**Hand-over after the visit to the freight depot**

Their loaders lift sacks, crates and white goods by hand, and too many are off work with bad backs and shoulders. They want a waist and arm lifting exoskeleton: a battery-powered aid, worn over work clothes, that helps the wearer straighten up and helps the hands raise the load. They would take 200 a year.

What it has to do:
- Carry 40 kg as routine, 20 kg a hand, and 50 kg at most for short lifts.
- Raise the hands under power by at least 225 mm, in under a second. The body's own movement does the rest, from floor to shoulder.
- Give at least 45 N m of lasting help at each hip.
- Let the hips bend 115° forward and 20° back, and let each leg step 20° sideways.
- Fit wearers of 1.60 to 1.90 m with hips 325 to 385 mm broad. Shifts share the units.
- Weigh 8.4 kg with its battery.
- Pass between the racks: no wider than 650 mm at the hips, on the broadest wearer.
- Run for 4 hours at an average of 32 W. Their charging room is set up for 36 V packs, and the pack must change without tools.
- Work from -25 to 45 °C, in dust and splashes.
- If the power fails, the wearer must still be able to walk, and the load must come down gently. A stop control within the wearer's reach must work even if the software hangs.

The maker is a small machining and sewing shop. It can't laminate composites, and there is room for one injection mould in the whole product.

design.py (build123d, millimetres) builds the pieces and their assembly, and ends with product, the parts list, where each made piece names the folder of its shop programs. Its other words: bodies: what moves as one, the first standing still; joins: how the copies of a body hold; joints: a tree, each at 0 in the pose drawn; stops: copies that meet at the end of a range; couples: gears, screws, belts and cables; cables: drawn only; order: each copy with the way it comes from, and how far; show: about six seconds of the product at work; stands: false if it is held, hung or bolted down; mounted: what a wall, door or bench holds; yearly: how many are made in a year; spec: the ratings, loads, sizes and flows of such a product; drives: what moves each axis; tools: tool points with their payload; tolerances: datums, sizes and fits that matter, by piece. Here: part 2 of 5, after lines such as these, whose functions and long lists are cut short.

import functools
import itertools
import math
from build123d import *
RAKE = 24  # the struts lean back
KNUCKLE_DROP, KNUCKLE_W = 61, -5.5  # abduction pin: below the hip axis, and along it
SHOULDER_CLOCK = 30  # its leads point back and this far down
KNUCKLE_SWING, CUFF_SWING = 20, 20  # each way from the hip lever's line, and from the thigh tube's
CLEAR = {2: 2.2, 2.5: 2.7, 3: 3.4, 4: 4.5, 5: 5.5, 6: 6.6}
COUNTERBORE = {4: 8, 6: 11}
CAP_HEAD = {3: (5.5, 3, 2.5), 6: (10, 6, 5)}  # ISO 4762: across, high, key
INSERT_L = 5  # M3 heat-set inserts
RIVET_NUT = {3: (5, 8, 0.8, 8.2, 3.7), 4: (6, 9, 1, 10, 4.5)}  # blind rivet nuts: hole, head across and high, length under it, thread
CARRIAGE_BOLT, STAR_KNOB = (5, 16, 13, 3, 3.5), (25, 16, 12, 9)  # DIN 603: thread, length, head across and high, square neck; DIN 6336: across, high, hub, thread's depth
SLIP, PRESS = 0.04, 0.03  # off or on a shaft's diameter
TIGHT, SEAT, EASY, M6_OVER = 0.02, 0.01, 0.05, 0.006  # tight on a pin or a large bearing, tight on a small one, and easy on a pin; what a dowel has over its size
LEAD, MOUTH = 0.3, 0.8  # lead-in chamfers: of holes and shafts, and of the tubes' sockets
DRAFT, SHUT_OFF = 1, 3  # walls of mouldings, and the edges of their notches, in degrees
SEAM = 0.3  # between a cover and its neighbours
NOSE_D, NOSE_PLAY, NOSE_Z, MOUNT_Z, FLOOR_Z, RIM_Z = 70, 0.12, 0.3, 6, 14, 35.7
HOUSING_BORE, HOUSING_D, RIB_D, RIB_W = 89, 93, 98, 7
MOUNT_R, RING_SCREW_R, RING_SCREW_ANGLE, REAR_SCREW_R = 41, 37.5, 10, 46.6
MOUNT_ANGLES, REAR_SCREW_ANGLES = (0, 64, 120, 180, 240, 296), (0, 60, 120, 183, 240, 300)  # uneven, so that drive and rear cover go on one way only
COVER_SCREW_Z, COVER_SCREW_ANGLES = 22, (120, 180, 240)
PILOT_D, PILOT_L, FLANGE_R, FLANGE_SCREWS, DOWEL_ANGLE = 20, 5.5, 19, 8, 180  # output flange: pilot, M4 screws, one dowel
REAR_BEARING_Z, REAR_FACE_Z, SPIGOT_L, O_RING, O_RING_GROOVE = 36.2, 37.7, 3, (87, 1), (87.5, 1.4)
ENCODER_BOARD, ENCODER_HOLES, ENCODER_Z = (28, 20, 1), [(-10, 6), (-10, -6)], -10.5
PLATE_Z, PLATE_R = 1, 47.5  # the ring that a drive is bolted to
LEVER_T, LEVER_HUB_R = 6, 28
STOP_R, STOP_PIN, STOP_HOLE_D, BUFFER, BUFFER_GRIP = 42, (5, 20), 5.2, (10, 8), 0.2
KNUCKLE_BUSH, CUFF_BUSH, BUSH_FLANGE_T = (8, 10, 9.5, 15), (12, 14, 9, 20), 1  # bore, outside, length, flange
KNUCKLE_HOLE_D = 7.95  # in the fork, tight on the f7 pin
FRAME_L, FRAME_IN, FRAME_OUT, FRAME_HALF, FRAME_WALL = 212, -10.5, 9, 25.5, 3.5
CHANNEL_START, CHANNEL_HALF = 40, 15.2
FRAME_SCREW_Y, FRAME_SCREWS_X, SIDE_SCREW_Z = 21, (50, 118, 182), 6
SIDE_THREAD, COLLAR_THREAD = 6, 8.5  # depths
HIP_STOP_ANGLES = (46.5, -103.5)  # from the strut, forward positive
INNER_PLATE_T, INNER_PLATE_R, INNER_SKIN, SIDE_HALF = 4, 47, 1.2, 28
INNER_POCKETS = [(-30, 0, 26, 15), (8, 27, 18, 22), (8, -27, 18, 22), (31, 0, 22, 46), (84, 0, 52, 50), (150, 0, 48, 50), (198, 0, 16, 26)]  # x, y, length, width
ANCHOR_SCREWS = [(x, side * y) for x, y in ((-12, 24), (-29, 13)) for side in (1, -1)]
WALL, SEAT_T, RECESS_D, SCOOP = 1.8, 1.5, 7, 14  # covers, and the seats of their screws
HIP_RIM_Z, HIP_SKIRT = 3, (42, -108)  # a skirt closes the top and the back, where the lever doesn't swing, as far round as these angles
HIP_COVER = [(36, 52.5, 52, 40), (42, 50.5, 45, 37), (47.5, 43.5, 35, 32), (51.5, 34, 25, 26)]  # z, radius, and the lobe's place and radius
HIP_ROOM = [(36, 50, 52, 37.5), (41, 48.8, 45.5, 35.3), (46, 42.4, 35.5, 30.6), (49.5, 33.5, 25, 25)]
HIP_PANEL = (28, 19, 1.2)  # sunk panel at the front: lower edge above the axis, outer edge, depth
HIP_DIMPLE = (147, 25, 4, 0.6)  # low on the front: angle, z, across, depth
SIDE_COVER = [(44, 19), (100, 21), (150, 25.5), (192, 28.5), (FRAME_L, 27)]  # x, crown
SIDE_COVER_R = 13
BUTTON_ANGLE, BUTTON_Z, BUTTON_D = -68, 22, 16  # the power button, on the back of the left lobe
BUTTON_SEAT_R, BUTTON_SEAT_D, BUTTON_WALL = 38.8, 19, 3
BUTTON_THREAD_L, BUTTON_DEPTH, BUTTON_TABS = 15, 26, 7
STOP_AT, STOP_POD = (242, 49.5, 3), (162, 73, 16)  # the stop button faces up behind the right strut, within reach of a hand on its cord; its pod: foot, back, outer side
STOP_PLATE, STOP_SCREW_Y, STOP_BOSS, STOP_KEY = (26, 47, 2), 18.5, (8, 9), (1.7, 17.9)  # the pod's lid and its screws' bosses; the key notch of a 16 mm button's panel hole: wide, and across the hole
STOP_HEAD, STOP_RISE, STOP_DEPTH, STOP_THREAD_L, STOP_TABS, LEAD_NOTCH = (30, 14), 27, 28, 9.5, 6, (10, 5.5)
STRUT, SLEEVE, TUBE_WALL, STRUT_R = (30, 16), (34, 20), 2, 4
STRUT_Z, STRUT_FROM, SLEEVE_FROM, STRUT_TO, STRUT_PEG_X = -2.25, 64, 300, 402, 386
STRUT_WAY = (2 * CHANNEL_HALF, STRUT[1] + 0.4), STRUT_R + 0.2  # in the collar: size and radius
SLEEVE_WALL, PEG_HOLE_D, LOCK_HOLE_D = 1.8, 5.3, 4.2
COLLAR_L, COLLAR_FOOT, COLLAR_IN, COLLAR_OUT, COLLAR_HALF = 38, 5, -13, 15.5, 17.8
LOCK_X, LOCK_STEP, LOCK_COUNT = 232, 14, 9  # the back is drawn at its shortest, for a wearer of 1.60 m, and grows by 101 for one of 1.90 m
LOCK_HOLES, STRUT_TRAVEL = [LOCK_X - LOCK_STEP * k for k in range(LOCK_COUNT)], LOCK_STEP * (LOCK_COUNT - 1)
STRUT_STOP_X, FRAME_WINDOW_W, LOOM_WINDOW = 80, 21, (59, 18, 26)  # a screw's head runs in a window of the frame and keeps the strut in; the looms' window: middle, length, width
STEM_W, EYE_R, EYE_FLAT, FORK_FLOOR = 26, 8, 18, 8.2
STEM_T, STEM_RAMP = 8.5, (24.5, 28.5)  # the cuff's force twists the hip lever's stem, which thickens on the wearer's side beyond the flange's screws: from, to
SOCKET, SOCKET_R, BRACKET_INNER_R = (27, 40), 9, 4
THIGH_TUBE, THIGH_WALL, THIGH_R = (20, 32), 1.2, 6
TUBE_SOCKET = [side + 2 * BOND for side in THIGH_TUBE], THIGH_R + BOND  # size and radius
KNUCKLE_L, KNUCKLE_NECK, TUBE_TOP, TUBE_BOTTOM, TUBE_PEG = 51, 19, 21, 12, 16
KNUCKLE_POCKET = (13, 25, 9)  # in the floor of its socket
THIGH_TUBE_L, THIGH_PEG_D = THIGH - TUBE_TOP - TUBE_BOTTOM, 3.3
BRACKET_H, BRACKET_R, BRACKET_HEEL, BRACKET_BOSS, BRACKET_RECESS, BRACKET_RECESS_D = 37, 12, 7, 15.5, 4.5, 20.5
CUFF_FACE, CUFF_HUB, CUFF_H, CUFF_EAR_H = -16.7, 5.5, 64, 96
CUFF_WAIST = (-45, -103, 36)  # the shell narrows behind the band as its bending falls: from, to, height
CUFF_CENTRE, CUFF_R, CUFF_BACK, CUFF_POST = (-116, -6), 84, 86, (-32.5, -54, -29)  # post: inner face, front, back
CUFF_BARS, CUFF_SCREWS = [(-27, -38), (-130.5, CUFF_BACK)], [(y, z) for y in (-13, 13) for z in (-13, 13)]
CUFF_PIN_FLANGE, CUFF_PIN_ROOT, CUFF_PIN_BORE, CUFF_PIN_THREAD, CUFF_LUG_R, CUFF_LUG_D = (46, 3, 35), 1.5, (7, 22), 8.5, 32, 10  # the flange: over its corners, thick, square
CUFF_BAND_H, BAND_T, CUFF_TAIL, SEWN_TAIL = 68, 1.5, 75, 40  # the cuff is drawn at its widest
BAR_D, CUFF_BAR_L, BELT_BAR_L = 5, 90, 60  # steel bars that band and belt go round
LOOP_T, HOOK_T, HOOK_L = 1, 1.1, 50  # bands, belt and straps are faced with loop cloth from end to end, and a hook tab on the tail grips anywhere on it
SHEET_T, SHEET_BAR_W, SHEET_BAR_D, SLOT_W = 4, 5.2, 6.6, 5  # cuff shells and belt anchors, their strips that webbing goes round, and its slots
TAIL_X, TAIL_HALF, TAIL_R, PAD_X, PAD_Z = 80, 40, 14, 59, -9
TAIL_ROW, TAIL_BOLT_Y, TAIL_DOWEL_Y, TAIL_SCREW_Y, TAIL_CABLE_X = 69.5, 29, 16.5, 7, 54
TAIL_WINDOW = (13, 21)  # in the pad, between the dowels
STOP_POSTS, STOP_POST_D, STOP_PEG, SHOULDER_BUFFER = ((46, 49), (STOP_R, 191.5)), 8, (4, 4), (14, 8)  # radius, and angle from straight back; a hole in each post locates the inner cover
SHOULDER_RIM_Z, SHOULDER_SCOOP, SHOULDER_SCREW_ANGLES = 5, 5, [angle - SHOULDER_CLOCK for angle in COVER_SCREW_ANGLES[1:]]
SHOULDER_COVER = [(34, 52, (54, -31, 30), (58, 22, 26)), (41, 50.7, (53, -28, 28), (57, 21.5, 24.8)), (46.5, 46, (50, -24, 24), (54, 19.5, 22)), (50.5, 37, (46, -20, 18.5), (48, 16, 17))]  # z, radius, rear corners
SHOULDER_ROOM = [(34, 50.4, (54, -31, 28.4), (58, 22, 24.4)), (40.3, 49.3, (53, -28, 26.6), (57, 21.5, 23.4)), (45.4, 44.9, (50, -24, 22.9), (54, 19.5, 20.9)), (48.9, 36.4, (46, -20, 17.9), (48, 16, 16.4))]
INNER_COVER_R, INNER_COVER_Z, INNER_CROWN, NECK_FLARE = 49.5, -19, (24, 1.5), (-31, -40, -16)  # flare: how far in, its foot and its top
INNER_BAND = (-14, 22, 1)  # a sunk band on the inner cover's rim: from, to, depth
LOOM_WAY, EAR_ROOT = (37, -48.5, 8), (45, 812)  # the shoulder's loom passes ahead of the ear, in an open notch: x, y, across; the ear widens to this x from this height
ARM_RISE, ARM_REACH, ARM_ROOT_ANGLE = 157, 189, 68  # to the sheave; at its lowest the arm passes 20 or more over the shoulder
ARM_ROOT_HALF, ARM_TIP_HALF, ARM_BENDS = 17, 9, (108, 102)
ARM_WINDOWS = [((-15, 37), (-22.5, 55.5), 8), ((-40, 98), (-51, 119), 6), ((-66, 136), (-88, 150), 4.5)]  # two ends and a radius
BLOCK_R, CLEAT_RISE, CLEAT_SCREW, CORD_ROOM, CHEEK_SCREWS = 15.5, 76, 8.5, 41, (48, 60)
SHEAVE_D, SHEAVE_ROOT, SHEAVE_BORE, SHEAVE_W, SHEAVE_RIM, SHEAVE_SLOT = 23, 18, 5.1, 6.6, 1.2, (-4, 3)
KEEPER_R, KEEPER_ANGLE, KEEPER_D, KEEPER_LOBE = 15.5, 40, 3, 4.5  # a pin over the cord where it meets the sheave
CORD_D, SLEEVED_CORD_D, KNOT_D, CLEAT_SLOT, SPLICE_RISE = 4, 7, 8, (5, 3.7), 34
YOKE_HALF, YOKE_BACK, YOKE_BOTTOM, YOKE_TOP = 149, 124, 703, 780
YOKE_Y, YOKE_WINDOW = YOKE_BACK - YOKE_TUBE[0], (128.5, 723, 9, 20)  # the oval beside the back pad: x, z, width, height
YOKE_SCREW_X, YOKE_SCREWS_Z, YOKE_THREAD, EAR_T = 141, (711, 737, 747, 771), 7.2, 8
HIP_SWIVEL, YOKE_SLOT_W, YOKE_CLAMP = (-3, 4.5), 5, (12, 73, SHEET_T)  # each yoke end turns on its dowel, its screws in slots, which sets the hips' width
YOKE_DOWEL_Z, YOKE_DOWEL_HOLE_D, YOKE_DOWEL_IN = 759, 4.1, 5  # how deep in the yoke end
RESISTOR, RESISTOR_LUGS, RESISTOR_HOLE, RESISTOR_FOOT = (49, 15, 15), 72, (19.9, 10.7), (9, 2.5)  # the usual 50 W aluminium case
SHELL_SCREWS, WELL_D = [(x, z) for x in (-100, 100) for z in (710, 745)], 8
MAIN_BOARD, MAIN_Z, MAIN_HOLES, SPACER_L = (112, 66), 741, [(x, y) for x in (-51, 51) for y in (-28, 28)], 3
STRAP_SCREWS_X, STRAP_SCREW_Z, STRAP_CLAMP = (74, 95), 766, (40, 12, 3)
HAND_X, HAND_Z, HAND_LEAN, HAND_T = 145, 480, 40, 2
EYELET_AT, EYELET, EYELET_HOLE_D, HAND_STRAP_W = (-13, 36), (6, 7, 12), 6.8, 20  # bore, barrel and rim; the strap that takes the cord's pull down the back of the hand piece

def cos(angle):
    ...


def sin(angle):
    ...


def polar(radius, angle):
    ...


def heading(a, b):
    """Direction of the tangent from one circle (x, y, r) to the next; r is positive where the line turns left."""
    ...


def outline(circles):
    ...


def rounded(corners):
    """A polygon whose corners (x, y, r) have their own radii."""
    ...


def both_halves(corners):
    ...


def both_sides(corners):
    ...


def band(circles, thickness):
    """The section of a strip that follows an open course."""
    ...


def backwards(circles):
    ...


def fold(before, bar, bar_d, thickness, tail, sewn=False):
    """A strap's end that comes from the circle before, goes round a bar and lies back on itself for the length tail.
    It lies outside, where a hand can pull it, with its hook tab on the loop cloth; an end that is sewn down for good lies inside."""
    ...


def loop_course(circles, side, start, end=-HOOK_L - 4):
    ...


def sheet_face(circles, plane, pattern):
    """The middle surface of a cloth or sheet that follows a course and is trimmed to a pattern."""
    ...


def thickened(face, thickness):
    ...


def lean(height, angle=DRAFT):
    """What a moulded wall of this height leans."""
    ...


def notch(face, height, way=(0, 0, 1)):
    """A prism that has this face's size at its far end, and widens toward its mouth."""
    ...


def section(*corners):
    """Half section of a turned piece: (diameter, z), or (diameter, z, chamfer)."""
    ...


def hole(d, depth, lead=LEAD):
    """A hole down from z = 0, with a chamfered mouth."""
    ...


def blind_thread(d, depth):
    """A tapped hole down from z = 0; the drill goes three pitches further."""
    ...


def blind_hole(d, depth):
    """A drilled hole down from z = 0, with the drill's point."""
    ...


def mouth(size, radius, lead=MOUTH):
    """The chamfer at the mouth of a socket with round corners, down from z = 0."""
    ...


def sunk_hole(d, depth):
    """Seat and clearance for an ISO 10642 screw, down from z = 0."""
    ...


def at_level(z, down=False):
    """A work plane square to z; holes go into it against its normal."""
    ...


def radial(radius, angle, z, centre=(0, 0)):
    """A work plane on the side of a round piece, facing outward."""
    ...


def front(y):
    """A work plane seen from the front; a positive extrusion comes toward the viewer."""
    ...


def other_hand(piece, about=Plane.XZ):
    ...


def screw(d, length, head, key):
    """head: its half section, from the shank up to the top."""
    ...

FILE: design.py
def thumb_screw(d, length, head, point=None):
    """A knurled head (across, high); point: diameter and length of a dog point."""
    across, high = head
    end = [(0, -length - point[1]), (point[0], -length - point[1], 0.4), (point[0], -length), (d, -length, 0.3)] if point else [(0, -length), (d, -length, 0.12 * d)]
    with BuildPart() as part:
        revolve(section(*end, (d, 0), (across, 0, 0.5), (across, high, 0.5), (0, high)), Axis.Z)
        with PolarLocations(across / 2 + 0.2, 24):
            Hole(0.7, high + 1)
    return part.part


def set_screw(d, length):
    """ISO 4026."""
    return screw(d, length, [(d, 0)], d / 2)


def flanged_bush(bore, outside, length, flange, play):
    """play: what its bore has over its size, once it is pressed in."""
    with BuildPart() as bush:
        revolve(section((bore + play, BUSH_FLANGE_T - length), (outside, BUSH_FLANGE_T - length, 0.5), (outside, 0), (flange, 0), (flange, BUSH_FLANGE_T), (bore + play, BUSH_FLANGE_T, LEAD)), Axis.Z)
    return bush.part


def make_rivet_nut(d):
    """Drawn before it is set"""
    body, head, high, length, thread = RIVET_NUT[d]
    neck = d + 0.2
    with BuildPart() as nut:
        revolve(section((d, -length), (body, -length, 0.4), (body, 0), (head, 0), (head, high), (neck, high), (neck, thread - length), (d, thread - length)), Axis.Z)
    return nut.part


def make_carriage_bolt():
    d, length, across, high, neck = CARRIAGE_BOLT
    dome = (across ** 2 / 4 + high ** 2) / (2 * high)
    with BuildPart() as bolt:
        with Locations((0, 0, high - dome)):
            Sphere(dome)
        split(bisect_by=Plane.XY)
        Box(d, d, neck, align=(Align.CENTER, Align.CENTER, Align.MAX))
        revolve(section((0, -length), (d, -length, 0.12 * d), (d, -neck - 0.8), (d - 0.5, -neck - 0.8), (d - 0.5, -neck), (0, -neck)), Axis.Z)
    return bolt.part


def make_star_knob():
    across, high, hub, depth = STAR_KNOB
    with BuildPart() as knob:
        with BuildSketch(at_level(high / 2)) as star:
            Circle(across / 2)
            with PolarLocations(0.56 * across, 7):
                Circle(0.15 * across, mode=Mode.SUBTRACT)
            fillet(star.vertices(), 1.5)
        extrude(amount=high / 2)
        chamfer(knob.edges().group_by(Axis.Z)[-1], 0.8)
        revolve(section((CARRIAGE_BOLT[0], 0), (hub, 0), (hub, high / 2), (CARRIAGE_BOLT[0], high / 2)), Axis.Z)
        Cylinder(CARRIAGE_BOLT[0] / 2, depth, align=(Align.CENTER, Align.CENTER, Align.MIN), mode=Mode.SUBTRACT)
    return knob.part


def make_eyelet():
    """As it is set, through the hand piece and its strap."""
    bore, barrel, rim = EYELET
    with BuildPart() as eyelet:
        revolve(section((bore, -HAND_T - 0.6, 0.5), (rim, -HAND_T - 0.6, 0.3), (rim, -HAND_T), (barrel, -HAND_T), (barrel, HAND_T), (rim, HAND_T), (rim, HAND_T + 0.6, 0.3), (bore, HAND_T + 0.6, 0.5)), Axis.Z)
    return eyelet.part


RESISTOR_HOLES = [(side * RESISTOR_HOLE[0], -side * RESISTOR_HOLE[1]) for side in (1, -1)]


def make_brake_resistor():
    """Wire wound in an aluminium case, with two feet and a lug at each end."""
    (length, width, height), (foot_w, foot_t) = RESISTOR, RESISTOR_FOOT
    with BuildPart() as resistor:
        Box(*RESISTOR, align=(Align.CENTER, Align.CENTER, Align.MIN))
        with Locations((0, 0, height)), GridLocations(0, width / 5, 1, 4):
            Box(length, 1.2, 3, mode=Mode.SUBTRACT)
        with BuildSketch(), Locations(*RESISTOR_HOLES):
            Rectangle(foot_w, 7.4)
            Circle(3.2 / 2, mode=Mode.SUBTRACT)
        extrude(amount=foot_t)
        with BuildSketch(Plane.YZ), Locations((0, height / 2)):
            Circle(1)
        extrude(amount=RESISTOR_LUGS / 2, both=True)
    return resistor.part


def make_push_button():
    """A sealed, flush, latching button for a 16 mm hole, with its three tabs."""
    with BuildPart() as button:
        revolve(section((0, -BUTTON_DEPTH), (15, -BUTTON_DEPTH), (15, -BUTTON_THREAD_L), (BUTTON_D, -BUTTON_THREAD_L), (BUTTON_D, 0), (18, 0), (18, 2, 0.6), (12, 2), (12, 2.3), (0, 2.3)), Axis.Z)
        with Locations((0, 0, -BUTTON_DEPTH)), GridLocations(4, 0, 3, 1):
            Box(0.5, 2.8, BUTTON_TABS, align=(Align.CENTER, Align.CENTER, Align.MAX))
    return button.part


def make_button_nut():
    with BuildPart() as nut:
        with BuildSketch():
            RegularPolygon(18 / 2, 6, major_radius=False)
            Circle(BUTTON_D / 2, mode=Mode.SUBTRACT)
        extrude(amount=-3)
    return nut.part


def make_stop_button():
    """An emergency stop for a 16 mm hole: a mushroom head that latches, a lug against turning, and a contact that is forced open, with two tabs."""
    (head_d, head_h), rise = STOP_HEAD, STOP_RISE
    with BuildPart() as button:
        revolve(section((0, -STOP_DEPTH), (15, -STOP_DEPTH), (15, -STOP_THREAD_L), (BUTTON_D, -STOP_THREAD_L), (BUTTON_D, 0), (20, 0), (20, 5, 0.6), (13, 5), (13, rise - head_h),
                        (head_d, rise - head_h), (head_d, rise), (0, rise)), Axis.Z)
        fillet(button.edges().group_by(Axis.Z)[-1], 6)
        with Locations((0, 0, -STOP_DEPTH)), GridLocations(6, 0, 2, 1):
            Box(0.5, 2.8, STOP_TABS, align=(Align.CENTER, Align.CENTER, Align.MAX))
        Box(STOP_KEY[1] - BUTTON_D / 2 - 0.3, STOP_KEY[0] - 0.2, STOP_PLATE[2] - 0.2, align=(Align.MIN, Align.CENTER, Align.MAX))
    return button.part


# ================================================================ hip module
def drive_seat(start):
    """Cuts what a drive needs into the plate in hand: the pilot's bore, and six countersunk holes."""
    with Locations(at_level(MOUNT_Z)):
        add(hole(NOSE_D, MOUNT_Z - PLATE_Z), mode=Mode.SUBTRACT)
    with Locations(at_level(PLATE_Z, down=True)), Locations(*[polar(MOUNT_R, start + angle) for angle in MOUNT_ANGLES]):
        add(sunk_hole(4, MOUNT_Z - PLATE_Z), mode=Mode.SUBTRACT)


def output_holes(angle):
    """Cuts the holes for a drive's output flange into the lever in hand."""
    with Locations(at_level(0)):
        add(hole(PILOT_D, LEVER_T, 0.5), mode=Mode.SUBTRACT)
        with Locations(polar(FLANGE_R, angle + DOWEL_ANGLE)):
            add(hole(4 + EASY, LEVER_T), mode=Mode.SUBTRACT)
    with Locations(at_level(-LEVER_T, down=True)), PolarLocations(FLANGE_R, FLANGE_SCREWS, 180 / FLANGE_SCREWS - angle):
        add(sunk_hole(4, LEVER_T), mode=Mode.SUBTRACT)


def make_hip_frame():
    """A ring for the drive, and a channel in which the strut slides"""
    slim, (first, middle, last) = CHANNEL_HALF + FRAME_WALL, FRAME_SCREWS_X
    flank = [(first + 8, -FRAME_HALF, 4), (first + 17, -slim, 7), (middle - 15, -slim, 7), (middle - 6, -FRAME_HALF, 4), (middle + 6, -FRAME_HALF, 4), (middle + 15, -slim, 7),
             (last - 15, -slim, 7), (last - 6, -FRAME_HALF, 4), (FRAME_L, -FRAME_HALF, 0)]
    with BuildPart() as frame:
        extrude(at_level(FRAME_IN) * rounded(both_sides([(CHANNEL_START, -FRAME_HALF, 3), *flank])), FRAME_OUT - FRAME_IN)
        extrude(at_level(PLATE_Z) * outline([(0, 0, PLATE_R), (first + 1, 4 - FRAME_HALF, 4), (first + 1, FRAME_HALF - 4, 4)]), MOUNT_Z - PLATE_Z)
        with BuildSketch(at_level(MOUNT_Z)):  # room for the drive
            with Locations((first + 1, 0)):
                Rectangle(30, 2 * PLATE_R, align=(Align.MAX, Align.CENTER))
        extrude(amount=FRAME_OUT - MOUNT_Z, mode=Mode.SUBTRACT)
        with BuildSketch(at_level(FRAME_IN)):  # the channel
            Rectangle(FRAME_L, 2 * CHANNEL_HALF, align=(Align.MIN, Align.CENTER))
        extrude(amount=PLATE_Z - FRAME_IN, mode=Mode.SUBTRACT)
        extrude(at_level(PLATE_Z) * rounded(both_sides([(first + 6, -CHANNEL_HALF, 6), (FRAME_L, -CHANNEL_HALF, 0)])), MOUNT_Z - PLATE_Z, mode=Mode.SUBTRACT)
        with BuildSketch(at_level(PLATE_Z)):  # windows for the looms, and for the strut's stop screw
            with Locations((LOOM_WINDOW[0], 0)):
                RectangleRounded(*LOOM_WINDOW[1:], 6.5)
            with Locations((STRUT_STOP_X + STRUT_TRAVEL / 2, 0)):
                SlotOverall(STRUT_TRAVEL + CAP_HEAD[3][0] + 4, FRAME_WINDOW_W)
        extrude(amount=FRAME_OUT - PLATE_Z, mode=Mode.SUBTRACT)
        drive_seat(0)
        with Locations(at_level(PLATE_Z, down=True)), Locations(*[polar(STOP_R, side * angle) for angle in HIP_STOP_ANGLES for side in (1, -1)]):  # the stop pins, for either side
            add(hole(STOP_PIN[0] - TIGHT, MOUNT_Z - PLATE_Z), mode=Mode.SUBTRACT)
        with Locations(at_level(FRAME_IN, down=True)), Locations(*[(x, side * FRAME_SCREW_Y) for x in FRAME_SCREWS_X for side in (1, -1)]):
            add(blind_thread(4, 8), mode=Mode.SUBTRACT)
        with Locations(*side_seats()):
            add(blind_thread(3, SIDE_THREAD), mode=Mode.SUBTRACT)
        with Locations(*[radial(FRAME_L, 0, STRUT_Z, (0, side * FRAME_SCREW_Y)) for side in (1, -1)]):
            add(blind_thread(3, COLLAR_THREAD), mode=Mode.SUBTRACT)
    return frame.part


def make_hip_inner_plate():
    """Closes the channel, and carries the encoder board and the belt anchor."""
    _, _, lobe_x, lobe_r = HIP_COVER[0]
    with BuildPart() as plate:
        with BuildSketch(at_level(FRAME_IN)) as plan:
            add(outline([(0, 0, INNER_PLATE_R), (lobe_x, 0, lobe_r)]))
            RectangleRounded(FRAME_L, 2 * SIDE_HALF, 4, align=(Align.MIN, Align.CENTER))
            fillet(plan.vertices().filter_by(lambda v: lobe_x < v.X < FRAME_L / 2 and abs(abs(v.Y) - SIDE_HALF) < 0.01), 12)
        extrude(amount=-INNER_PLATE_T)
        with BuildSketch(at_level(FRAME_IN)):  # pockets
            for x, y, *size in INNER_POCKETS:
                with Locations((x, y)):
                    RectangleRounded(*size, 7)
        extrude(amount=INNER_SKIN - INNER_PLATE_T, mode=Mode.SUBTRACT)
        with BuildSketch(at_level(FRAME_IN)):  # the encoder board lies sunk, clear of the lever
            RectangleRounded(ENCODER_BOARD[0] + 2, ENCODER_BOARD[1] + 2, 4.5)
        extrude(amount=ENCODER_Z - ENCODER_BOARD[2] - FRAME_IN, mode=Mode.SUBTRACT)
        with Locations(at_level(FRAME_IN - INNER_PLATE_T, down=True)), Locations(*[(x, side * FRAME_SCREW_Y) for x in FRAME_SCREWS_X for side in (1, -1)]):
            add(sunk_hole(4, INNER_PLATE_T), mode=Mode.SUBTRACT)
        with Locations(at_level(FRAME_IN)):
            with Locations(*[polar(STOP_R, side * angle) for angle in HIP_STOP_ANGLES for side in (1, -1)]):
                Hole(STOP_HOLE_D / 2, INNER_PLATE_T)
            with Locations(*ANCHOR_SCREWS):
                Hole(4 / 2, INNER_PLATE_T)  # M4
            with Locations(*ENCODER_HOLES):
                Hole(2 / 2, INNER_PLATE_T)  # M2
    return plate.part


def crown(rows, rim):
    """A cover's body, or the room in it: rows of z and circles, and a drafted wall down to the rim."""
    (z, circles), faces = rows[0], [at_level(z) * outline(circles) for z, circles in rows]
    with BuildPart() as body:
        loft(faces)
        loft([at_level(rim) * outline([(x, y, r + lean(z - rim)) for x, y, r in circles]), faces[0]], ruled=True)
    return body.part


def hip_crown(rows, rim):
    return crown([(z, [(0, 0, radius), (lobe_x, 0, lobe_r)]) for z, radius, lobe_x, lobe_r in rows], rim)


def rib(plane, width, below, touch):
    """A flat behind a cover's wall, from below the plane's origin up into the crown; it meets the plane at the height touch."""
    with BuildPart() as flat:
        loft([Plane(plane.origin + Vector(0, 0, z), plane.y_dir, (0, 0, 1)) * rounded(both_halves([(width / 2 + lean(z), lean(touch - z), 0), (width / 2 + lean(z), 8, 0)])) for z in (-below, 35)], ruled=True)
    return flat.part


def recess(plane, d, seat, seat_d, scoop=(0, 0)):
    """A hole through a cover's wall, with a recess that begins seat outside the plane; a scoop draws the recess out into an oval."""
    with BuildPart() as cut:
        with BuildSketch(plane.offset(-0.3)):
            Circle(d / 2)
        extrude(amount=seat + 0.4)
        extrude(plane.offset(seat) * (outline([(0, 0, seat_d / 2), (*scoop, seat_d / 2)]) if any(scoop) else Face(Wire.make_circle(seat_d / 2))), 40)
    return cut.part


def screw_recess(angle, scoop=(0, 0)):
    return recess(radial(RIB_D / 2, angle, COVER_SCREW_Z), CLEAR[3], SEAT_T, RECESS_D, scoop)


def screw_rib(angle, scoop=0):
    plane = radial(RIB_D / 2, angle, COVER_SCREW_Z)
    return rib(plane.shift_origin(plane.origin + plane.y_dir * scoop / 2), RECESS_D + 4 + scoop, 6, REAR_FACE_Z - COVER_SCREW_Z)


def button_place(depth=0):
    return radial(BUTTON_SEAT_R - depth, BUTTON_ANGLE, BUTTON_Z, (HIP_COVER[0][2], 0))


def hip_cover_notches():
    """Open toward the rim: where the lever swings, where the frame passes, and the sunk panel."""
    (_, radius, lobe_x, lobe_r), (panel_from, panel_z, panel_depth) = HIP_COVER[0], HIP_PANEL
    swing = at_level(FRAME_IN) * rounded([(0, 0, 0), *[(*polar(220, angle), 0) for angle in (HIP_SKIRT[0], 125, 190, HIP_SKIRT[1])]])
    frame = at_level(FRAME_IN) * rounded(both_sides([(lobe_x, -SIDE_HALF + WALL, 0), (220, -SIDE_HALF + WALL, 0)]))
    panel = at_level(FRAME_IN) * (Rot(0, 0, RAKE) * rounded([(panel_from, 0, 0), (150, 0, 0), (150, 150, 0), (panel_from, 150, 0)]))
    floor = Solid.extrude(at_level(FRAME_IN - 1) * outline([(0, 0, radius - panel_depth + 0.7), (lobe_x, 0, lobe_r - panel_depth + 0.7)]), (0, 0, panel_z + 2 - FRAME_IN))
    return [notch(swing, HIP_RIM_Z - FRAME_IN), notch(frame, FRAME_OUT + SEAM - FRAME_IN), notch(panel, panel_z - FRAME_IN) - floor]


def hollowed(body, *cuts):
    """A body less its room, the notches in its rim, and its holes."""
    with BuildPart() as shell:
        add(body)
        for cut in cuts:
            add(cut, mode=Mode.SUBTRACT)
    return shell.part


def hip_cover(button):
    """The left one's shape, with the power button's seat, or with a notch for the stop button's lead under the side cover."""
    dimple_angle, dimple_z, dimple_d, dimple_depth = HIP_DIMPLE
    ribs = [screw_rib(COVER_SCREW_ANGLES[0], SCOOP), screw_rib(COVER_SCREW_ANGLES[2])]
    holes = [screw_recess(COVER_SCREW_ANGLES[0], (0, SCOOP)), screw_recess(COVER_SCREW_ANGLES[2]),
             Solid.make_cylinder(dimple_d / 2, 3, radial(HIP_COVER[0][1] - dimple_depth, dimple_angle, dimple_z))]
    if button:
        ribs.append(rib(button_place(BUTTON_WALL), 28, 12, 9))
        holes.append(recess(button_place(BUTTON_WALL), BUTTON_D + 0.2, BUTTON_WALL, BUTTON_SEAT_D))
    else:
        holes.append(notch(at_level(FRAME_OUT) * Pos(sum(HIP_COVER[0][2:]), 0) * Face.make_rect(10, LEAD_NOTCH[0]), LEAD_NOTCH[1]))
    return hollowed(hip_crown(HIP_COVER, FRAME_IN + SEAM), hip_crown(HIP_ROOM, FRAME_IN).cut(*ribs), *hip_cover_notches(), *holes)


def make_hip_cover_left():
    return hip_cover(True)


def make_hip_cover_right():
    return other_hand(hip_cover(False))


def side_body(wall):
    """The side cover's body, or with a wall the room in it."""
    rim = FRAME_IN + SEAM - wall
    with BuildPart() as body:
        loft([Plane((x - wall, 0, 0), (0, 1, 0), (cos(DRAFT), 0, sin(DRAFT))) * rounded(both_halves([(SIDE_HALF - wall, rim, 0), (SIDE_HALF - wall - lean(top - rim), top - wall, SIDE_COVER_R - wall)]))
              for x, top in SIDE_COVER])
    return body.part


def side_seats():
    return [radial(FRAME_HALF, angle, SIDE_SCREW_Z, (x, 0)) for x in FRAME_SCREWS_X[1:] for angle in (90, -90)]


def side_cover_notches():
    """Where it butts against the hip cover, and where the frame comes out."""
    (z, radius, lobe_x, lobe_r), low, high = HIP_COVER[0], FRAME_IN - WALL, SIDE_COVER[1][1] + 1
    grow = SEAM + lean(z - high)
    end = at_level(low) * rounded(both_sides([(FRAME_L - 2 * WALL, -FRAME_HALF - SEAM, 0), (FRAME_L + 60, -FRAME_HALF - SEAM, 0)]))
    return [notch(at_level(low) * outline([(0, 0, radius + grow), (lobe_x, 0, lobe_r + grow)]), high - low), notch(end, FRAME_OUT + SEAM - low)]


def side_cover(bodies=(), rooms=(), holes=()):
    ribs = [rib(seat, RECESS_D + 4, 6, FRAME_OUT - SIDE_SCREW_Z) for seat in side_seats()]
    room = side_body(WALL).fuse(*rooms) if rooms else side_body(WALL)
    return hollowed(side_body(0) + bodies, room.cut(*ribs), *side_cover_notches(), *[recess(seat, CLEAR[3], SEAT_T, RECESS_D) for seat in side_seats()], *holes)


def stop_place(depth=0):
    return Plane(Vector(STOP_AT) - Vector(depth, 0, 0), x_dir=(0, 0, 1), z_dir=(1, 0, 0))


STOP_SEATS = [Location(stop_place(STOP_PLATE[2])) * Pos(0, side * STOP_SCREW_Y) for side in (1, -1)]


def stop_pod(wall):
    """The stop button's pod, or with a wall the room in it, which is open at the top and into the side cover's."""
    (foot, back, outer), top, root = STOP_POD, STOP_AT[0] - STOP_PLATE[2] + wall, SIDE_HALF - 2 * WALL
    beside = FRAME_HALF + 2 * SEAM + wall  # the collar
    with BuildPart() as pod:
        extrude(at_level(FRAME_IN + SEAM + wall) * rounded([(foot + 2 * wall, root - wall, 0), (FRAME_L - 4 - wall, root - wall, 0), (FRAME_L - 4 - wall, beside, 0), (top, beside, 0), (top, back - wall, 0),
                                                           (foot + back - SIDE_HALF + wall / 2, back - wall, 0), (foot + 2 * wall, SIDE_HALF, 0)]), outer - FRAME_IN - SEAM - 2 * wall)
        fillet(pod.edges().filter_by(lambda edge: edge.center().Y > SIDE_HALF + 1 and edge.center().X < top - 1 and abs((edge % 0).Z) < 0.5), 5 - wall)
    return pod.part


def make_side_cover_left():
    return side_cover()


def make_side_cover_right():
    """With the stop button's pod, which has two inserts for its lid, and a well that leads to the screw behind it"""
    well, (boss_d, boss_l) = Solid.make_cylinder(RECESS_D / 2 + 1.5, 40, side_seats()[2]), STOP_BOSS
    bosses = [Solid.extrude(seat * Pos(0, 0, WALL) * outline([(0, 0, boss_d / 2), (0, side * 4, boss_d / 2)]), (-boss_l - WALL, 0, 0)) for seat, side in zip(STOP_SEATS, (1, -1))]
    return side_cover([stop_pod(0)], [stop_pod(WALL).cut(well, *bosses)], [seat * hole(3 + 1, INSERT_L + 1) for seat in STOP_SEATS])


def make_stop_plate():
    """The pod's lid. The button is keyed in it, and gets its nut and its terminals before the lid goes on"""
    with BuildPart() as plate:
        with BuildSketch():
            RectangleRounded(*STOP_PLATE[:2], 5)
            Circle((BUTTON_D + 0.2) / 2, mode=Mode.SUBTRACT)
            Rectangle(STOP_KEY[1] - (BUTTON_D + 0.2) / 2, STOP_KEY[0], align=(Align.MIN, Align.CENTER), mode=Mode.SUBTRACT)
            with GridLocations(0, 2 * STOP_SCREW_Y, 1, 2):
                Circle(CLEAR[3] / 2, mode=Mode.SUBTRACT)
        extrude(amount=-STOP_PLATE[2])
    return plate.part


def box_tube(size, wall, radius, length):
    with BuildPart() as tube:
        with BuildSketch():
            RectangleRounded(*size, radius)
            RectangleRounded(size[0] - 2 * wall, size[1] - 2 * wall, radius - wall, mode=Mode.SUBTRACT)
        extrude(amount=length)
    return tube.part


def strut_place(x):
    """In a hip module: the plane square to the strut at x, with y outward."""
    return Plane.YZ.offset(x).shift_origin((x, 0, STRUT_Z))


def make_strut():
    with BuildPart() as strut:
        add(box_tube(STRUT, TUBE_WALL, STRUT_R, STRUT_TO - STRUT_FROM))
        for d, places in ((LOCK_HOLE_D, LOCK_HOLES), (PEG_HOLE_D, [STRUT_PEG_X]), (3, [STRUT_STOP_X])):  # the last is M3
            with Locations(*[radial(STRUT[1] / 2, 90, x - STRUT_FROM) for x in places]):
                Hole(d / 2, TUBE_WALL + 1)
    return strut.part


def make_strut_sleeve():
    with BuildPart() as sleeve:
        add(box_tube(SLEEVE, SLEEVE_WALL, STRUT_R + TUBE_WALL, STRUT_TO - SLEEVE_FROM))
        with Locations(radial(SLEEVE[1] / 2, 90, STRUT_PEG_X - SLEEVE_FROM)):
            Hole(PEG_HOLE_D / 2, TUBE_WALL + 1)
    return sleeve.part

def make_strut_collar():
    inner, outer, (size, radius) = COLLAR_IN - STRUT_Z, COLLAR_OUT - STRUT_Z, STRUT_WAY
    with BuildPart() as collar:
        extrude(rounded(both_halves([(COLLAR_HALF, inner, 6), (COLLAR_HALF, 6, 8), (11, outer, 4)])), COLLAR_L)
        extrude(rounded(both_halves([(FRAME_HALF, inner, 6), (FRAME_HALF, 6, 4), (14, outer, 4)])), COLLAR_FOOT)
        with BuildSketch():
            RectangleRounded(*size, radius)
        extrude(amount=COLLAR_L, mode=Mode.SUBTRACT)
        with Locations(at_level(COLLAR_L)):
            add(mouth(size, radius), mode=Mode.SUBTRACT)
        with Locations(at_level(COLLAR_FOOT)), Locations((FRAME_SCREW_Y, 0), (-FRAME_SCREW_Y, 0)):
            Hole(CLEAR[3] / 2, COLLAR_FOOT)
        with Locations(radial(outer, 90, LOCK_X - FRAME_L)):
            Hole(6 / 2, outer)  # M6, for the lock screw
    return collar.part


# ================================================================ thigh
def make_hip_lever():
    """x runs down to the knuckle. Two flats on its eye are the stops of abduction."""
    corner = KNUCKLE_DROP + (EYE_R - EYE_R * sin(EYE_FLAT)) / cos(EYE_FLAT)
    outer, inner = KNUCKLE_W + EYE_R, KNUCKLE_W - EYE_R
    side_view = [(-LEVER_HUB_R, 0, 0), (-LEVER_HUB_R, -LEVER_T, 0), (STEM_RAMP[0], -LEVER_T, 6), (STEM_RAMP[1], -STEM_T, 6), (KNUCKLE_DROP - 11, -STEM_T, 16), (KNUCKLE_DROP - 4, inner, 4), (corner, inner, 0),
                 (KNUCKLE_DROP + EYE_R / cos(EYE_FLAT), KNUCKLE_W, EYE_R), (corner, outer, 0), (KNUCKLE_DROP - 4, outer, 4), (KNUCKLE_DROP - 9, 0, 6)]
    with BuildPart() as lever:
        with BuildSketch(at_level(-20)) as plan:
            Circle(LEVER_HUB_R)
            Rectangle(KNUCKLE_DROP + 10, STEM_W, align=(Align.MIN, Align.CENTER))
            fillet(plan.vertices().filter_by(lambda v: 0 < v.X < LEVER_HUB_R and abs(v.Y) > 1), 10)
        extrude(amount=30)
        extrude(Plane.XZ * rounded(side_view), LEVER_HUB_R, both=True, mode=Mode.INTERSECT)
        output_holes(0)
        with Locations(*[radial(STEM_W / 2, angle, KNUCKLE_W, (KNUCKLE_DROP, 0)) for angle in (90, -90)]):
            add(hole(KNUCKLE_BUSH[1], STEM_W), mode=Mode.SUBTRACT)
    return lever.part


def tube_socket(plane, depth, peg_side):
    """Cuts the thigh tube's socket into the fitting in hand, against the plane's normal, and the M3 hole of its peg screw."""
    size, radius = TUBE_SOCKET
    with BuildSketch(plane) as pocket:
        RectangleRounded(*size, radius)
    extrude(pocket.sketch, -depth, mode=Mode.SUBTRACT)
    with Locations(plane):
        add(mouth(size, radius), mode=Mode.SUBTRACT)
    with Locations(radial(SOCKET[0] / 2, 90 - 90 * peg_side, (plane.origin - plane.z_dir * (depth - TUBE_PEG)).Z)):
        Hole(3 / 2, 6)


def make_thigh_knuckle():
    half = SOCKET[0] / 2
    with BuildPart() as knuckle:
        with BuildSketch(at_level(-KNUCKLE_L)):
            RectangleRounded(*SOCKET, SOCKET_R)
        extrude(amount=KNUCKLE_L + EYE_R)
        extrude(Plane.XZ * outline([(-half - 1, -KNUCKLE_L, 0), (half + 1, -KNUCKLE_L, 0), (half + 1, -KNUCKLE_NECK - 2, 0), (0, 0, EYE_R), (-half - 1, -KNUCKLE_NECK - 2, 0)]), SOCKET[1], both=True, mode=Mode.INTERSECT)
        with Locations((0, 0, -FORK_FLOOR)):
            Box(SOCKET[0], STEM_W + 2 * BUSH_FLANGE_T + 0.2, 20, align=(Align.CENTER, Align.CENTER, Align.MIN), mode=Mode.SUBTRACT)
        with Locations(radial(SOCKET[1] / 2, -90, 0)):
            add(hole(KNUCKLE_HOLE_D, SOCKET[1]), mode=Mode.SUBTRACT)
        tube_socket(at_level(-KNUCKLE_L, down=True), KNUCKLE_L - TUBE_TOP, 1)
        with BuildSketch(at_level(-TUBE_TOP)):
            RectangleRounded(*KNUCKLE_POCKET[:2], THIGH_R)
        extrude(amount=KNUCKLE_POCKET[2], mode=Mode.SUBTRACT)
    return knuckle.part


def thigh_pegs():
    return radial(THIGH_TUBE[0] / 2, 180, TUBE_PEG), radial(THIGH_TUBE[0] / 2, 0, THIGH_TUBE_L - TUBE_PEG)


def make_thigh_tube():
    with BuildPart() as tube:
        add(box_tube(THIGH_TUBE, THIGH_WALL, THIGH_R, THIGH_TUBE_L))
        with Locations(*thigh_pegs()):
            Hole(THIGH_PEG_D / 2, THIGH_WALL + 1)
    return tube.part


def make_cuff_bracket():
    half, deep = SOCKET[0] / 2, SOCKET[1] / 2
    with BuildPart() as bracket:
        extrude(at_level(-BRACKET_R) * rounded(both_sides([(-half, -deep, BRACKET_INNER_R), (half, -deep, SOCKET_R)])), BRACKET_H + BRACKET_R)
        extrude(Plane.YZ * outline([(0, 0, BRACKET_R), (deep + 1, 8, 0), (deep + 1, BRACKET_H, 0), (-deep - 1, BRACKET_H, 0), (-deep - 1, 8, 0)]), SOCKET[0], both=True, mode=Mode.INTERSECT)
        extrude(Plane.XZ * rounded([(-half, -BRACKET_R, 0), (half, -BRACKET_R, BRACKET_HEEL), (half, BRACKET_H, 0), (-half, BRACKET_H, 0)]), SOCKET[1], both=True, mode=Mode.INTERSECT)
        with BuildSketch(Plane.YZ.offset(-half)):
            Circle(BRACKET_R - 1)
        extrude(amount=half - BRACKET_BOSS)
        with Locations(radial(BRACKET_BOSS, 180, 0)):
            add(hole(CUFF_BUSH[1], BRACKET_BOSS + half), mode=Mode.SUBTRACT)
        with Locations(radial(half, 0, 0)):
            Hole(BRACKET_RECESS_D / 2, BRACKET_RECESS)
        tube_socket(at_level(BRACKET_H), BRACKET_H - TUBE_BOTTOM, -1)
    return bracket.part


CUFF_PIN_FROM = CUFF_FACE - CUFF_HUB - SHEET_T  # under its flange, along the thigh's x
CUFF_PIN_L = SOCKET[0] / 2 - BRACKET_RECESS + BUSH_FLANGE_T + 0.1 - CUFF_PIN_FROM


def cuff_pin_blank():
    (flange_d, flange_t, _), d = CUFF_PIN_FLANGE, CUFF_BUSH[0] - SLIP
    with BuildPart() as blank:
        revolve(section((0, -flange_t), (flange_d, -flange_t, 0.5), (flange_d, 0), (d, 0), (d, CUFF_PIN_L, 0.5), (0, CUFF_PIN_L)), Axis.Z)
        fillet(blank.edges().filter_by(GeomType.CIRCLE).filter_by(lambda edge: abs(edge.radius - d / 2) < 0.01).sort_by(Axis.Z)[0], CUFF_PIN_ROOT)
        with Locations(at_level(CUFF_PIN_L)):
            add(blind_thread(4, CUFF_PIN_THREAD), mode=Mode.SUBTRACT)
        with Locations(at_level(-flange_t, down=True)):
            add(blind_hole(*CUFF_PIN_BORE), mode=Mode.SUBTRACT)
    return blank.part


def make_cuff_pin():
    """Four screws draw its flange and the cuff shell against the post. The thigh's force, 92 mm away, bends its root with 95 MPa, and 130 at the drive's peak."""
    _, flange_t, square = CUFF_PIN_FLANGE
    with BuildPart() as part:
        add(cuff_pin_blank())
        Box(square, square, 3 * CUFF_PIN_L, mode=Mode.INTERSECT)
        with Locations(at_level(-flange_t, down=True)), Locations(*CUFF_SCREWS):
            add(sunk_hole(3, flange_t), mode=Mode.SUBTRACT)
    return part.part


def bar_hole(at, top, depth):
    """Cuts the hole of a steel bar, with room for its glue, into the piece in hand."""
    with Locations((*at, top)):
        add(hole(BAR_D + 0.1, depth, 0.5), mode=Mode.SUBTRACT)


def insert_hole(plane):
    """Cuts the hole of an M3 insert into the piece in hand."""
    with Locations(plane):
        Hole((3 + 1) / 2, INSERT_L + 1)


def cuff_screw_planes(x):
    return [Plane((x, y, z), z_dir=(-1, 0, 0)) for y, z in CUFF_SCREWS]


@functools.cache
def make_cuff_post_left():
    """Turns on the bracket, between two stops. The band's front end goes round a steel bar inside it."""
    (post_in, post_front, post_back), inner, bar = CUFF_POST, CUFF_FACE - CUFF_HUB, CUFF_BARS[0]
    lug_angle = CUFF_SWING + math.degrees(math.asin((SOCKET[1] + CUFF_LUG_D) / 2 / CUFF_LUG_R))
    lugs, room = [polar(CUFF_LUG_R, 90 + side * lug_angle) for side in (1, -1)], BAR_D / 2 + BAND_T + 1.5
    with BuildPart() as post:
        with BuildSketch(), Locations(((CUFF_FACE + post_in) / 2 - 1, (post_front + post_back) / 2)):
            RectangleRounded(CUFF_FACE - post_in - 2, post_back - post_front, 4)
        extrude(amount=CUFF_EAR_H / 2, both=True)
        fillet([*post.edges().group_by(Axis.Z)[0], *post.edges().group_by(Axis.Z)[-1]], 1.5)
        extrude(Plane.YZ.offset(inner) * rounded([(post_front + 5, -CUFF_H / 2, 0), (post_back, -CUFF_H / 2, 0), (22, -21, 6), (lugs[1][0] + 7, 5, 10), (lugs[1][0] + 7, CUFF_H / 2 - 8, 6),
                                                  (post_back, CUFF_H / 2, 0), (post_front + 5, CUFF_H / 2, 0)]), CUFF_HUB)
        extrude(outline([(*bar, room), (bar[0] - 16, bar[1] - 11, room + 1)]), CUFF_BAND_H / 2 + 1, both=True, mode=Mode.SUBTRACT)  # room for the band
        bar_hole(bar, CUFF_EAR_H / 2, (CUFF_EAR_H + CUFF_BAR_L) / 2)
        with BuildSketch(Plane.YZ.offset(inner)), Locations(*lugs):  # stops
            Circle(CUFF_LUG_D / 2)
        extrude(amount=-inner)
        with Locations(radial(-inner, 180, 0)):
            add(hole(CUFF_BUSH[0] + 0.2, CUFF_HUB), mode=Mode.SUBTRACT)
        for plane in cuff_screw_planes(inner):
            insert_hole(plane.offset(-0.5))
    return post.part


def make_cuff_post_right():
    return other_hand(make_cuff_post_left(), Plane.XY)


def cuff_shell_course():
    middle, bend = CUFF_PIN_FROM + SHEET_T / 2, CUFF_BACK - 24
    return [(middle, -26, 0), (middle - bend, CUFF_BACK - bend, bend), (CUFF_BARS[1][0] - SHEET_BAR_W / 2, CUFF_BACK, 0)]


@functools.cache
def cuff_shell_face():
    end, ear = CUFF_BARS[1][0] - SHEET_BAR_W / 2, CUFF_EAR_H / 2
    slot_x, slot_top, (wide_x, slim_x, slim) = end + SHEET_BAR_W + SLOT_W / 2, ear - 5, CUFF_WAIST
    with BuildPart() as pattern:
        extrude(Plane.XZ * rounded(both_sides([(end, -ear, 8), (end + 17, -ear, 8), (slim_x, -slim / 2, 12), (wide_x, -CUFF_H / 2, 60), (0, -CUFF_H / 2, 0)])), 100, both=True)
        with BuildSketch(Plane.XZ):
            with Locations((slot_x, slot_top)):
                SlotOverall(slot_top + CUFF_BAND_H / 2 + SLOT_W / 2, SLOT_W, rotation=90, align=(Align.MAX, Align.CENTER))
            with Locations((slot_x + 1.5, 5.5 - ear)):  # a hole in the lower ear
                Circle(SLOT_W / 2)
        extrude(amount=-100, mode=Mode.SUBTRACT)
        with Locations(radial(-CUFF_PIN_FROM, 180, 0)):
            Hole(CUFF_BUSH[0] / 2 + CUFF_PIN_ROOT + 0.2, 2 * SHEET_T)
        with Locations(*cuff_screw_planes(CUFF_PIN_FROM)):
            Hole(CLEAR[3] / 2, 2 * SHEET_T)
    return sheet_face(cuff_shell_course(), Plane.XY, pattern.part)


@functools.cache
def make_cuff_shell_left():
    """Goes round the back of the thigh, and brings it the hip's torque. The band is folded round the strip at its end."""
    return thickened(cuff_shell_face(), SHEET_T)


def make_cuff_shell_right():
    return other_hand(make_cuff_shell_left(), Plane.XY)


THIGH_CIRCLE = (*CUFF_CENTRE, -CUFF_R)


def cuff_course():
    """Sewn round the post's bar, and drawn tight round the shell's strip."""
    sewn = fold(backwards([THIGH_CIRCLE])[0], CUFF_BARS[0], BAR_D, BAND_T, SEWN_TAIL, sewn=True)
    return [*backwards(sewn), THIGH_CIRCLE, *fold(THIGH_CIRCLE, CUFF_BARS[1], SHEET_BAR_D, BAND_T, CUFF_TAIL)]


def cuff_loop_course():
    """All round the thigh, from the post to the shell."""
    return loop_course(cuff_course(), 1, SEWN_TAIL + 20, -CUFF_TAIL - 24)


def webbing(circles, height, thickness=BAND_T):
    with BuildPart() as strap:
        extrude(band(circles, thickness), height / 2, both=True)
    return strap.part


def make_cuff_band():
    return webbing(cuff_course(), CUFF_BAND_H)


def make_cuff_loop_cloth():
    return webbing(cuff_loop_course(), CUFF_BAND_H, LOOP_T)


# ================================================================ shoulder module
SHOULDER_STOPS = [polar(*at) for at in STOP_POSTS]


@functools.cache
def make_shoulder_plate_left():
    """A ring for the drive, two posts that stop the arm, and a pad that is bolted to the yoke end"""
    with BuildPart() as plate:
        extrude(at_level(PLATE_Z) * outline([(0, 0, PLATE_R), (TAIL_X - TAIL_R, TAIL_R - TAIL_HALF, TAIL_R), (TAIL_X - TAIL_R, TAIL_HALF - TAIL_R, TAIL_R)]), MOUNT_Z - PLATE_Z)
        extrude(at_level(PAD_Z) * rounded(both_sides([(PAD_X, -TAIL_HALF, 4), (TAIL_X, -TAIL_HALF, TAIL_R)])), PLATE_Z - PAD_Z)
        with BuildSketch(at_level(PAD_Z)), Locations(*SHOULDER_STOPS):
            Circle(STOP_POST_D / 2)
        extrude(amount=PLATE_Z - PAD_Z)
        with BuildSketch(at_level(PAD_Z)), Locations(*SHOULDER_STOPS):
            Circle(STOP_PEG[0] / 2)
        extrude(amount=STOP_PEG[1] + 1, mode=Mode.SUBTRACT)
        drive_seat(SHOULDER_CLOCK)
        with Locations(at_level(MOUNT_Z)):
            with Locations((TAIL_ROW, TAIL_BOLT_Y), (TAIL_ROW, -TAIL_BOLT_Y)):
                CounterBoreHole(CLEAR[6] / 2, COUNTERBORE[6] / 2, 6.5, MOUNT_Z - PAD_Z)
        with BuildSketch(at_level(PLATE_Z)), Locations((TAIL_CABLE_X, 0)):  # window for the encoder's lead
            SlotOverall(36, 9, rotation=90)
        extrude(amount=MOUNT_Z - PLATE_Z, mode=Mode.SUBTRACT)
        with BuildSketch(at_level(PAD_Z)), Locations((TAIL_ROW, 0)):
            RectangleRounded(*TAIL_WINDOW, 4.5)
        extrude(amount=MOUNT_Z - PAD_Z, mode=Mode.SUBTRACT)
        with Locations(at_level(PAD_Z, down=True)), Locations((TAIL_ROW, TAIL_DOWEL_Y), (TAIL_ROW, -TAIL_DOWEL_Y)):
            add(hole(5 + EASY, MOUNT_Z - PAD_Z), mode=Mode.SUBTRACT)
    return plate.part


def make_shoulder_plate_right():
    return other_hand(make_shoulder_plate_left())


def shoulder_crown(rows, rim):
    return crown([(z, [(0, 0, radius), lower, upper]) for z, radius, lower, upper in rows], rim)


def shoulder_cover_notches():
    """The slot in which the arm swings."""
    slot = rounded([(-150, -150, 0), (-17, -150, 0), (0, 0, 0), (60, TAIL_HALF + 1, 0), (150, TAIL_HALF + 1, 0), (150, 150, 0), (-150, 150, 0)])
    return [notch(at_level(PAD_Z) * slot, SHOULDER_RIM_Z - PAD_Z)]


@functools.cache
def make_shoulder_cover_left():
    upper, lower = SHOULDER_SCREW_ANGLES
    room = shoulder_crown(SHOULDER_ROOM, PAD_Z).cut(screw_rib(upper), screw_rib(lower))
    return hollowed(shoulder_crown(SHOULDER_COVER, PAD_Z + SEAM), room, *shoulder_cover_notches(), screw_recess(upper), screw_recess(lower, (SHOULDER_SCOOP, 0)))


def make_shoulder_cover_right():
    return other_hand(make_shoulder_cover_left())


def inner_cover_outline(inset):
    _, _, (x, _, r), upper = SHOULDER_COVER[0]
    return outline([(0, 0, INNER_COVER_R - inset), (x + r - 10, 10 - INNER_COVER_R, 10 - inset), (*upper[:2], upper[2] - inset)])


@functools.cache
def make_inner_cover_left():
    """Hides the output encoder and the yoke end's ear, and flares into the back shell."""
    flare_z, flare_foot, flare_top = NECK_FLARE
    (crown_r, crown_h), (band_from, band_to, band_depth), (loom_x, loom_y, loom_d) = INNER_CROWN, INNER_BAND, LOOM_WAY
    ear_z = PAD_Z - EAR_T
    with BuildPart() as cover:
        extrude(at_level(PAD_Z) * inner_cover_outline(0), INNER_COVER_Z + 3 - PAD_Z)
        loft([at_level(INNER_COVER_Z + 3) * inner_cover_outline(0), at_level(INNER_COVER_Z) * inner_cover_outline(2.5)])
        with BuildPart(mode=Mode.ADD):  # the flare
            extrude(at_level(PAD_Z) * inner_cover_outline(0), flare_z - PAD_Z)
            extrude(Plane.YZ * rounded([(-60, PAD_Z, 0), (-60, flare_z, 0), (flare_foot, flare_z, 0), (flare_foot + 13, INNER_COVER_Z - 0.5, 18),
                                        (flare_top, INNER_COVER_Z + 0.5, 0), (flare_top, PAD_Z, 0)]), 100, both=True, mode=Mode.INTERSECT)
        revolve(section((0, INNER_COVER_Z), (2 * crown_r + 6, INNER_COVER_Z), (2 * crown_r, INNER_COVER_Z - crown_h), (0, INNER_COVER_Z - crown_h)), Axis.Z)
        extrude(at_level(PAD_Z) * inner_cover_outline(WALL + 0.5), -EAR_T, mode=Mode.SUBTRACT)
        with BuildPart(mode=Mode.SUBTRACT):  # the room in the flare
            extrude(at_level(PAD_Z) * inner_cover_outline(WALL + 0.5), flare_z - PAD_Z)
            extrude(Plane.YZ * rounded([(-60, PAD_Z, 0), (-60, flare_z + WALL, 0), (flare_foot - 0.7, flare_z + WALL, 0), (flare_foot + 12.6, ear_z, 0), (flare_foot + 12.6, PAD_Z, 0)]), 100, both=True, mode=Mode.INTERSECT)
        with BuildSketch(at_level(PAD_Z)):  # the sunk band
            with Locations((0, band_from)):
                Rectangle(2 * INNER_COVER_R, band_to - band_from, align=(Align.MAX, Align.MIN))
            Circle(INNER_COVER_R - band_depth, mode=Mode.SUBTRACT)
        extrude(amount=INNER_COVER_Z - PAD_Z, mode=Mode.SUBTRACT)
        with Locations((loom_x, -30, ear_z)):  # the ear comes in from below
            Box(TAIL_X + 0.5 - loom_x, 30, 20, align=(Align.MIN, Align.MAX, Align.MIN), mode=Mode.SUBTRACT)
        extrude(at_level(PAD_Z) * outline([(loom_x, loom_y + 1, loom_d / 2), (loom_x, loom_y - loom_d, loom_d / 2)]), flare_z - PAD_Z, mode=Mode.SUBTRACT)  # and the loom
        with BuildSketch(at_level(ear_z)), Locations(*SHOULDER_STOPS):  # bosses that keep the buffers on, with a peg each
            Circle(SHOULDER_BUFFER[0] / 2 - 1)
        extrude(amount=EAR_T)
        with BuildSketch(at_level(PAD_Z)), Locations(*SHOULDER_STOPS):
            Circle(STOP_PEG[0] / 2 - 0.2)
        extrude(amount=STOP_PEG[1] - 1)
        with BuildSketch(at_level(ear_z)), Locations(*ENCODER_HOLES):
            Circle(3.2)
        extrude(amount=ENCODER_Z - ENCODER_BOARD[2] - ear_z)
        with Locations(at_level(ENCODER_Z - ENCODER_BOARD[2])), Locations(*ENCODER_HOLES):
            Hole(3 / 2, 4)  # for M2 inserts
        with Locations(at_level(ear_z)), Locations((TAIL_ROW, TAIL_SCREW_Y), (TAIL_ROW, -TAIL_SCREW_Y)):
            Hole(CLEAR[3] / 2, 4)
    return cover.part


def make_inner_cover_right():
    return other_hand(make_inner_cover_left())


ARM_ANGLE = 180 - ARM_ROOT_ANGLE
SHEAVE_AT = (-ARM_REACH, ARM_RISE)
CLEAT_AT = polar(CLEAT_RISE / sin(ARM_ROOT_ANGLE), ARM_ANGLE)
KEEPER_AT = polar(KEEPER_R, KEEPER_ANGLE)
CORD_R = (SHEAVE_ROOT + CORD_D) / 2
CORD_ANGLE = heading((*CLEAT_AT, 0), (*SHEAVE_AT, CORD_R))


def arm_edge(side):
    """An edge of the guide arm (1 the upper): its start at the hub, the corner of its bend, and its end."""
    start = Vector(polar(ARM_ROOT_HALF, ARM_ANGLE - side * 90))
    height = ARM_RISE + side * ARM_TIP_HALF
    way = ARM_ANGLE + side * 1.5
    return [(start.X, start.Y, 0), (start.X + (height - start.Y) * cos(way) / sin(way), height, ARM_BENDS[side < 0]), (-ARM_REACH, height, 0)]


def tip_outline():
    """Round the sheave's axis: the block, with a lobe for the keeper pin."""
    return outline([(0, 0, BLOCK_R), (BLOCK_R + 2 * KEEPER_LOBE, 0, KEEPER_LOBE), (*KEEPER_AT, KEEPER_LOBE)])


def sheave_recess():
    """Room for the sheave and its cord, round the sheave's axis."""
    return rounded(both_sides([(-30, -30, 0), (CORD_ROOM, -30, 0)]))


@functools.cache
def make_guide_arm_left():
    with BuildPart() as arm:
        with BuildSketch() as plan:
            add(rounded([*arm_edge(1), *reversed(arm_edge(-1))]))
            Circle(LEVER_HUB_R)
            with Locations(SHEAVE_AT):
                add(tip_outline())
            fillet(plan.vertices().filter_by(lambda v: abs(math.hypot(v.X, v.Y) - LEVER_HUB_R) < 0.01 and v.Y > 1), 8)
            fillet(plan.vertices().filter_by(lambda v: v.X < 2 * BLOCK_R - ARM_REACH and abs(abs(v.Y - ARM_RISE) - ARM_TIP_HALF) < 0.01), 4)
            for a, b, r in ARM_WINDOWS:
                add(outline([(*a, r), (*b, r - 0.5)]), mode=Mode.SUBTRACT)
        extrude(amount=-LEVER_T)
        extrude(Pos(*SHEAVE_AT) * sheave_recess(), SHEAVE_SLOT[0], mode=Mode.SUBTRACT)
        output_holes(ARM_ANGLE)
        with Locations(SHEAVE_AT):
            Hole((5 + EASY) / 2, LEVER_T)
            with Locations(KEEPER_AT):
                Hole((KEEPER_D + EASY) / 2, LEVER_T)
            with Locations(*[(x, 0) for x in CHEEK_SCREWS]):
                Hole(4 / 2, LEVER_T)  # M4
        with Locations(CLEAT_AT), PolarLocations(CLEAT_SCREW, 2, CORD_ANGLE + 90):
            Hole(4 / 2, LEVER_T)  # M4
    return arm.part


def make_guide_arm_right():
    return other_hand(make_guide_arm_left())


@functools.cache
def make_tip_cheek_left():
    with BuildPart() as cheek:
        with BuildSketch() as plan:
            add(outline([(0, 0, ARM_TIP_HALF - 1), (CHEEK_SCREWS[-1], 0, ARM_TIP_HALF - 1)]))
            add(tip_outline())
            fillet(plan.vertices().filter_by(lambda v: 0 < v.X < 2 * BLOCK_R and abs(abs(v.Y) - ARM_TIP_HALF + 1) < 0.01), 4)
        extrude(amount=LEVER_T)
        extrude(sheave_recess(), SHEAVE_SLOT[1], mode=Mode.SUBTRACT)
        with Locations(at_level(LEVER_T)):
            add(hole(5 - TIGHT, LEVER_T), mode=Mode.SUBTRACT)
            with Locations(KEEPER_AT):
                add(hole(KEEPER_D - TIGHT, LEVER_T), mode=Mode.SUBTRACT)
            with Locations(*[(x, 0) for x in CHEEK_SCREWS]):
                add(sunk_hole(4, LEVER_T), mode=Mode.SUBTRACT)
    return cheek.part


def make_tip_cheek_right():
    return other_hand(make_tip_cheek_left())


def make_sheave():
    with BuildPart() as sheave:
        revolve(section((SHEAVE_BORE, 0, LEAD), (SHEAVE_D, 0), (SHEAVE_D, SHEAVE_RIM), (SHEAVE_ROOT, SHEAVE_RIM), (SHEAVE_ROOT, SHEAVE_W - SHEAVE_RIM), (SHEAVE_D, SHEAVE_W - SHEAVE_RIM),
                        (SHEAVE_D, SHEAVE_W), (SHEAVE_BORE, SHEAVE_W, LEAD)), Axis.Z)
    return sheave.part


def make_cord_cleat():
    """The cord passes under it; a stopper knot behind it takes the load, and sets the cord's length."""
    with BuildPart() as cleat:
        revolve(section((0, 0), (2 * BLOCK_R, 0), (2 * BLOCK_R, LEVER_T, 0.5), (0, LEVER_T)), Axis.Z)
        Box(2 * BLOCK_R + 2, CLEAT_SLOT[0], 2 * CLEAT_SLOT[1], mode=Mode.SUBTRACT)
        with Locations(at_level(LEVER_T)), Locations((0, CLEAT_SCREW), (0, -CLEAT_SCREW)):
            add(sunk_hole(4, LEVER_T), mode=Mode.SUBTRACT)
    return cleat.part


# ================================================================ back; these pieces have their origin in the middle of the yoke's rear face, at its lower edge
BACK = Pos(0, YOKE_BACK, YOKE_BOTTOM)
TO_BACK = Pos(0, -YOKE_BACK, -YOKE_BOTTOM)


def from_front(corners, y=YOKE_BACK):
    """An outline given by x and height, at the depth y."""
    return TO_BACK * (front(y) * rounded(corners))


def rear_plane(x, z, y=YOKE_BACK):
    return Plane((x, y - YOKE_BACK, z - YOKE_BOTTOM), x_dir=(1, 0, 0), z_dir=(0, 1, 0))


def front_plane(x, z, y=YOKE_Y):
    return Plane((x, y - YOKE_BACK, z - YOKE_BOTTOM), x_dir=(1, 0, 0), z_dir=(0, -1, 0))


YOKE_SLOTS = [(z, *[YOKE_SCREW_X + (YOKE_DOWEL_Z - z) * sin(angle) for angle in HIP_SWIVEL]) for z in YOKE_SCREWS_Z]  # height, and the x of its ends
YOKE_NUTS = {3: [*SHELL_SCREWS, *[(x, MAIN_Z + y) for x, y in MAIN_HOLES]], 4: [(side * x, STRAP_SCREW_Z) for side in (1, -1) for x in STRAP_SCREWS_X]}
YOKE_CLAMP_Z = (YOKE_SCREWS_Z[0] + YOKE_SCREWS_Z[-1]) / 2
NUT_Y = YOKE_BACK + RIVET_NUT[3][2]  # back shell and board spacers sit on the rivet nuts' heads
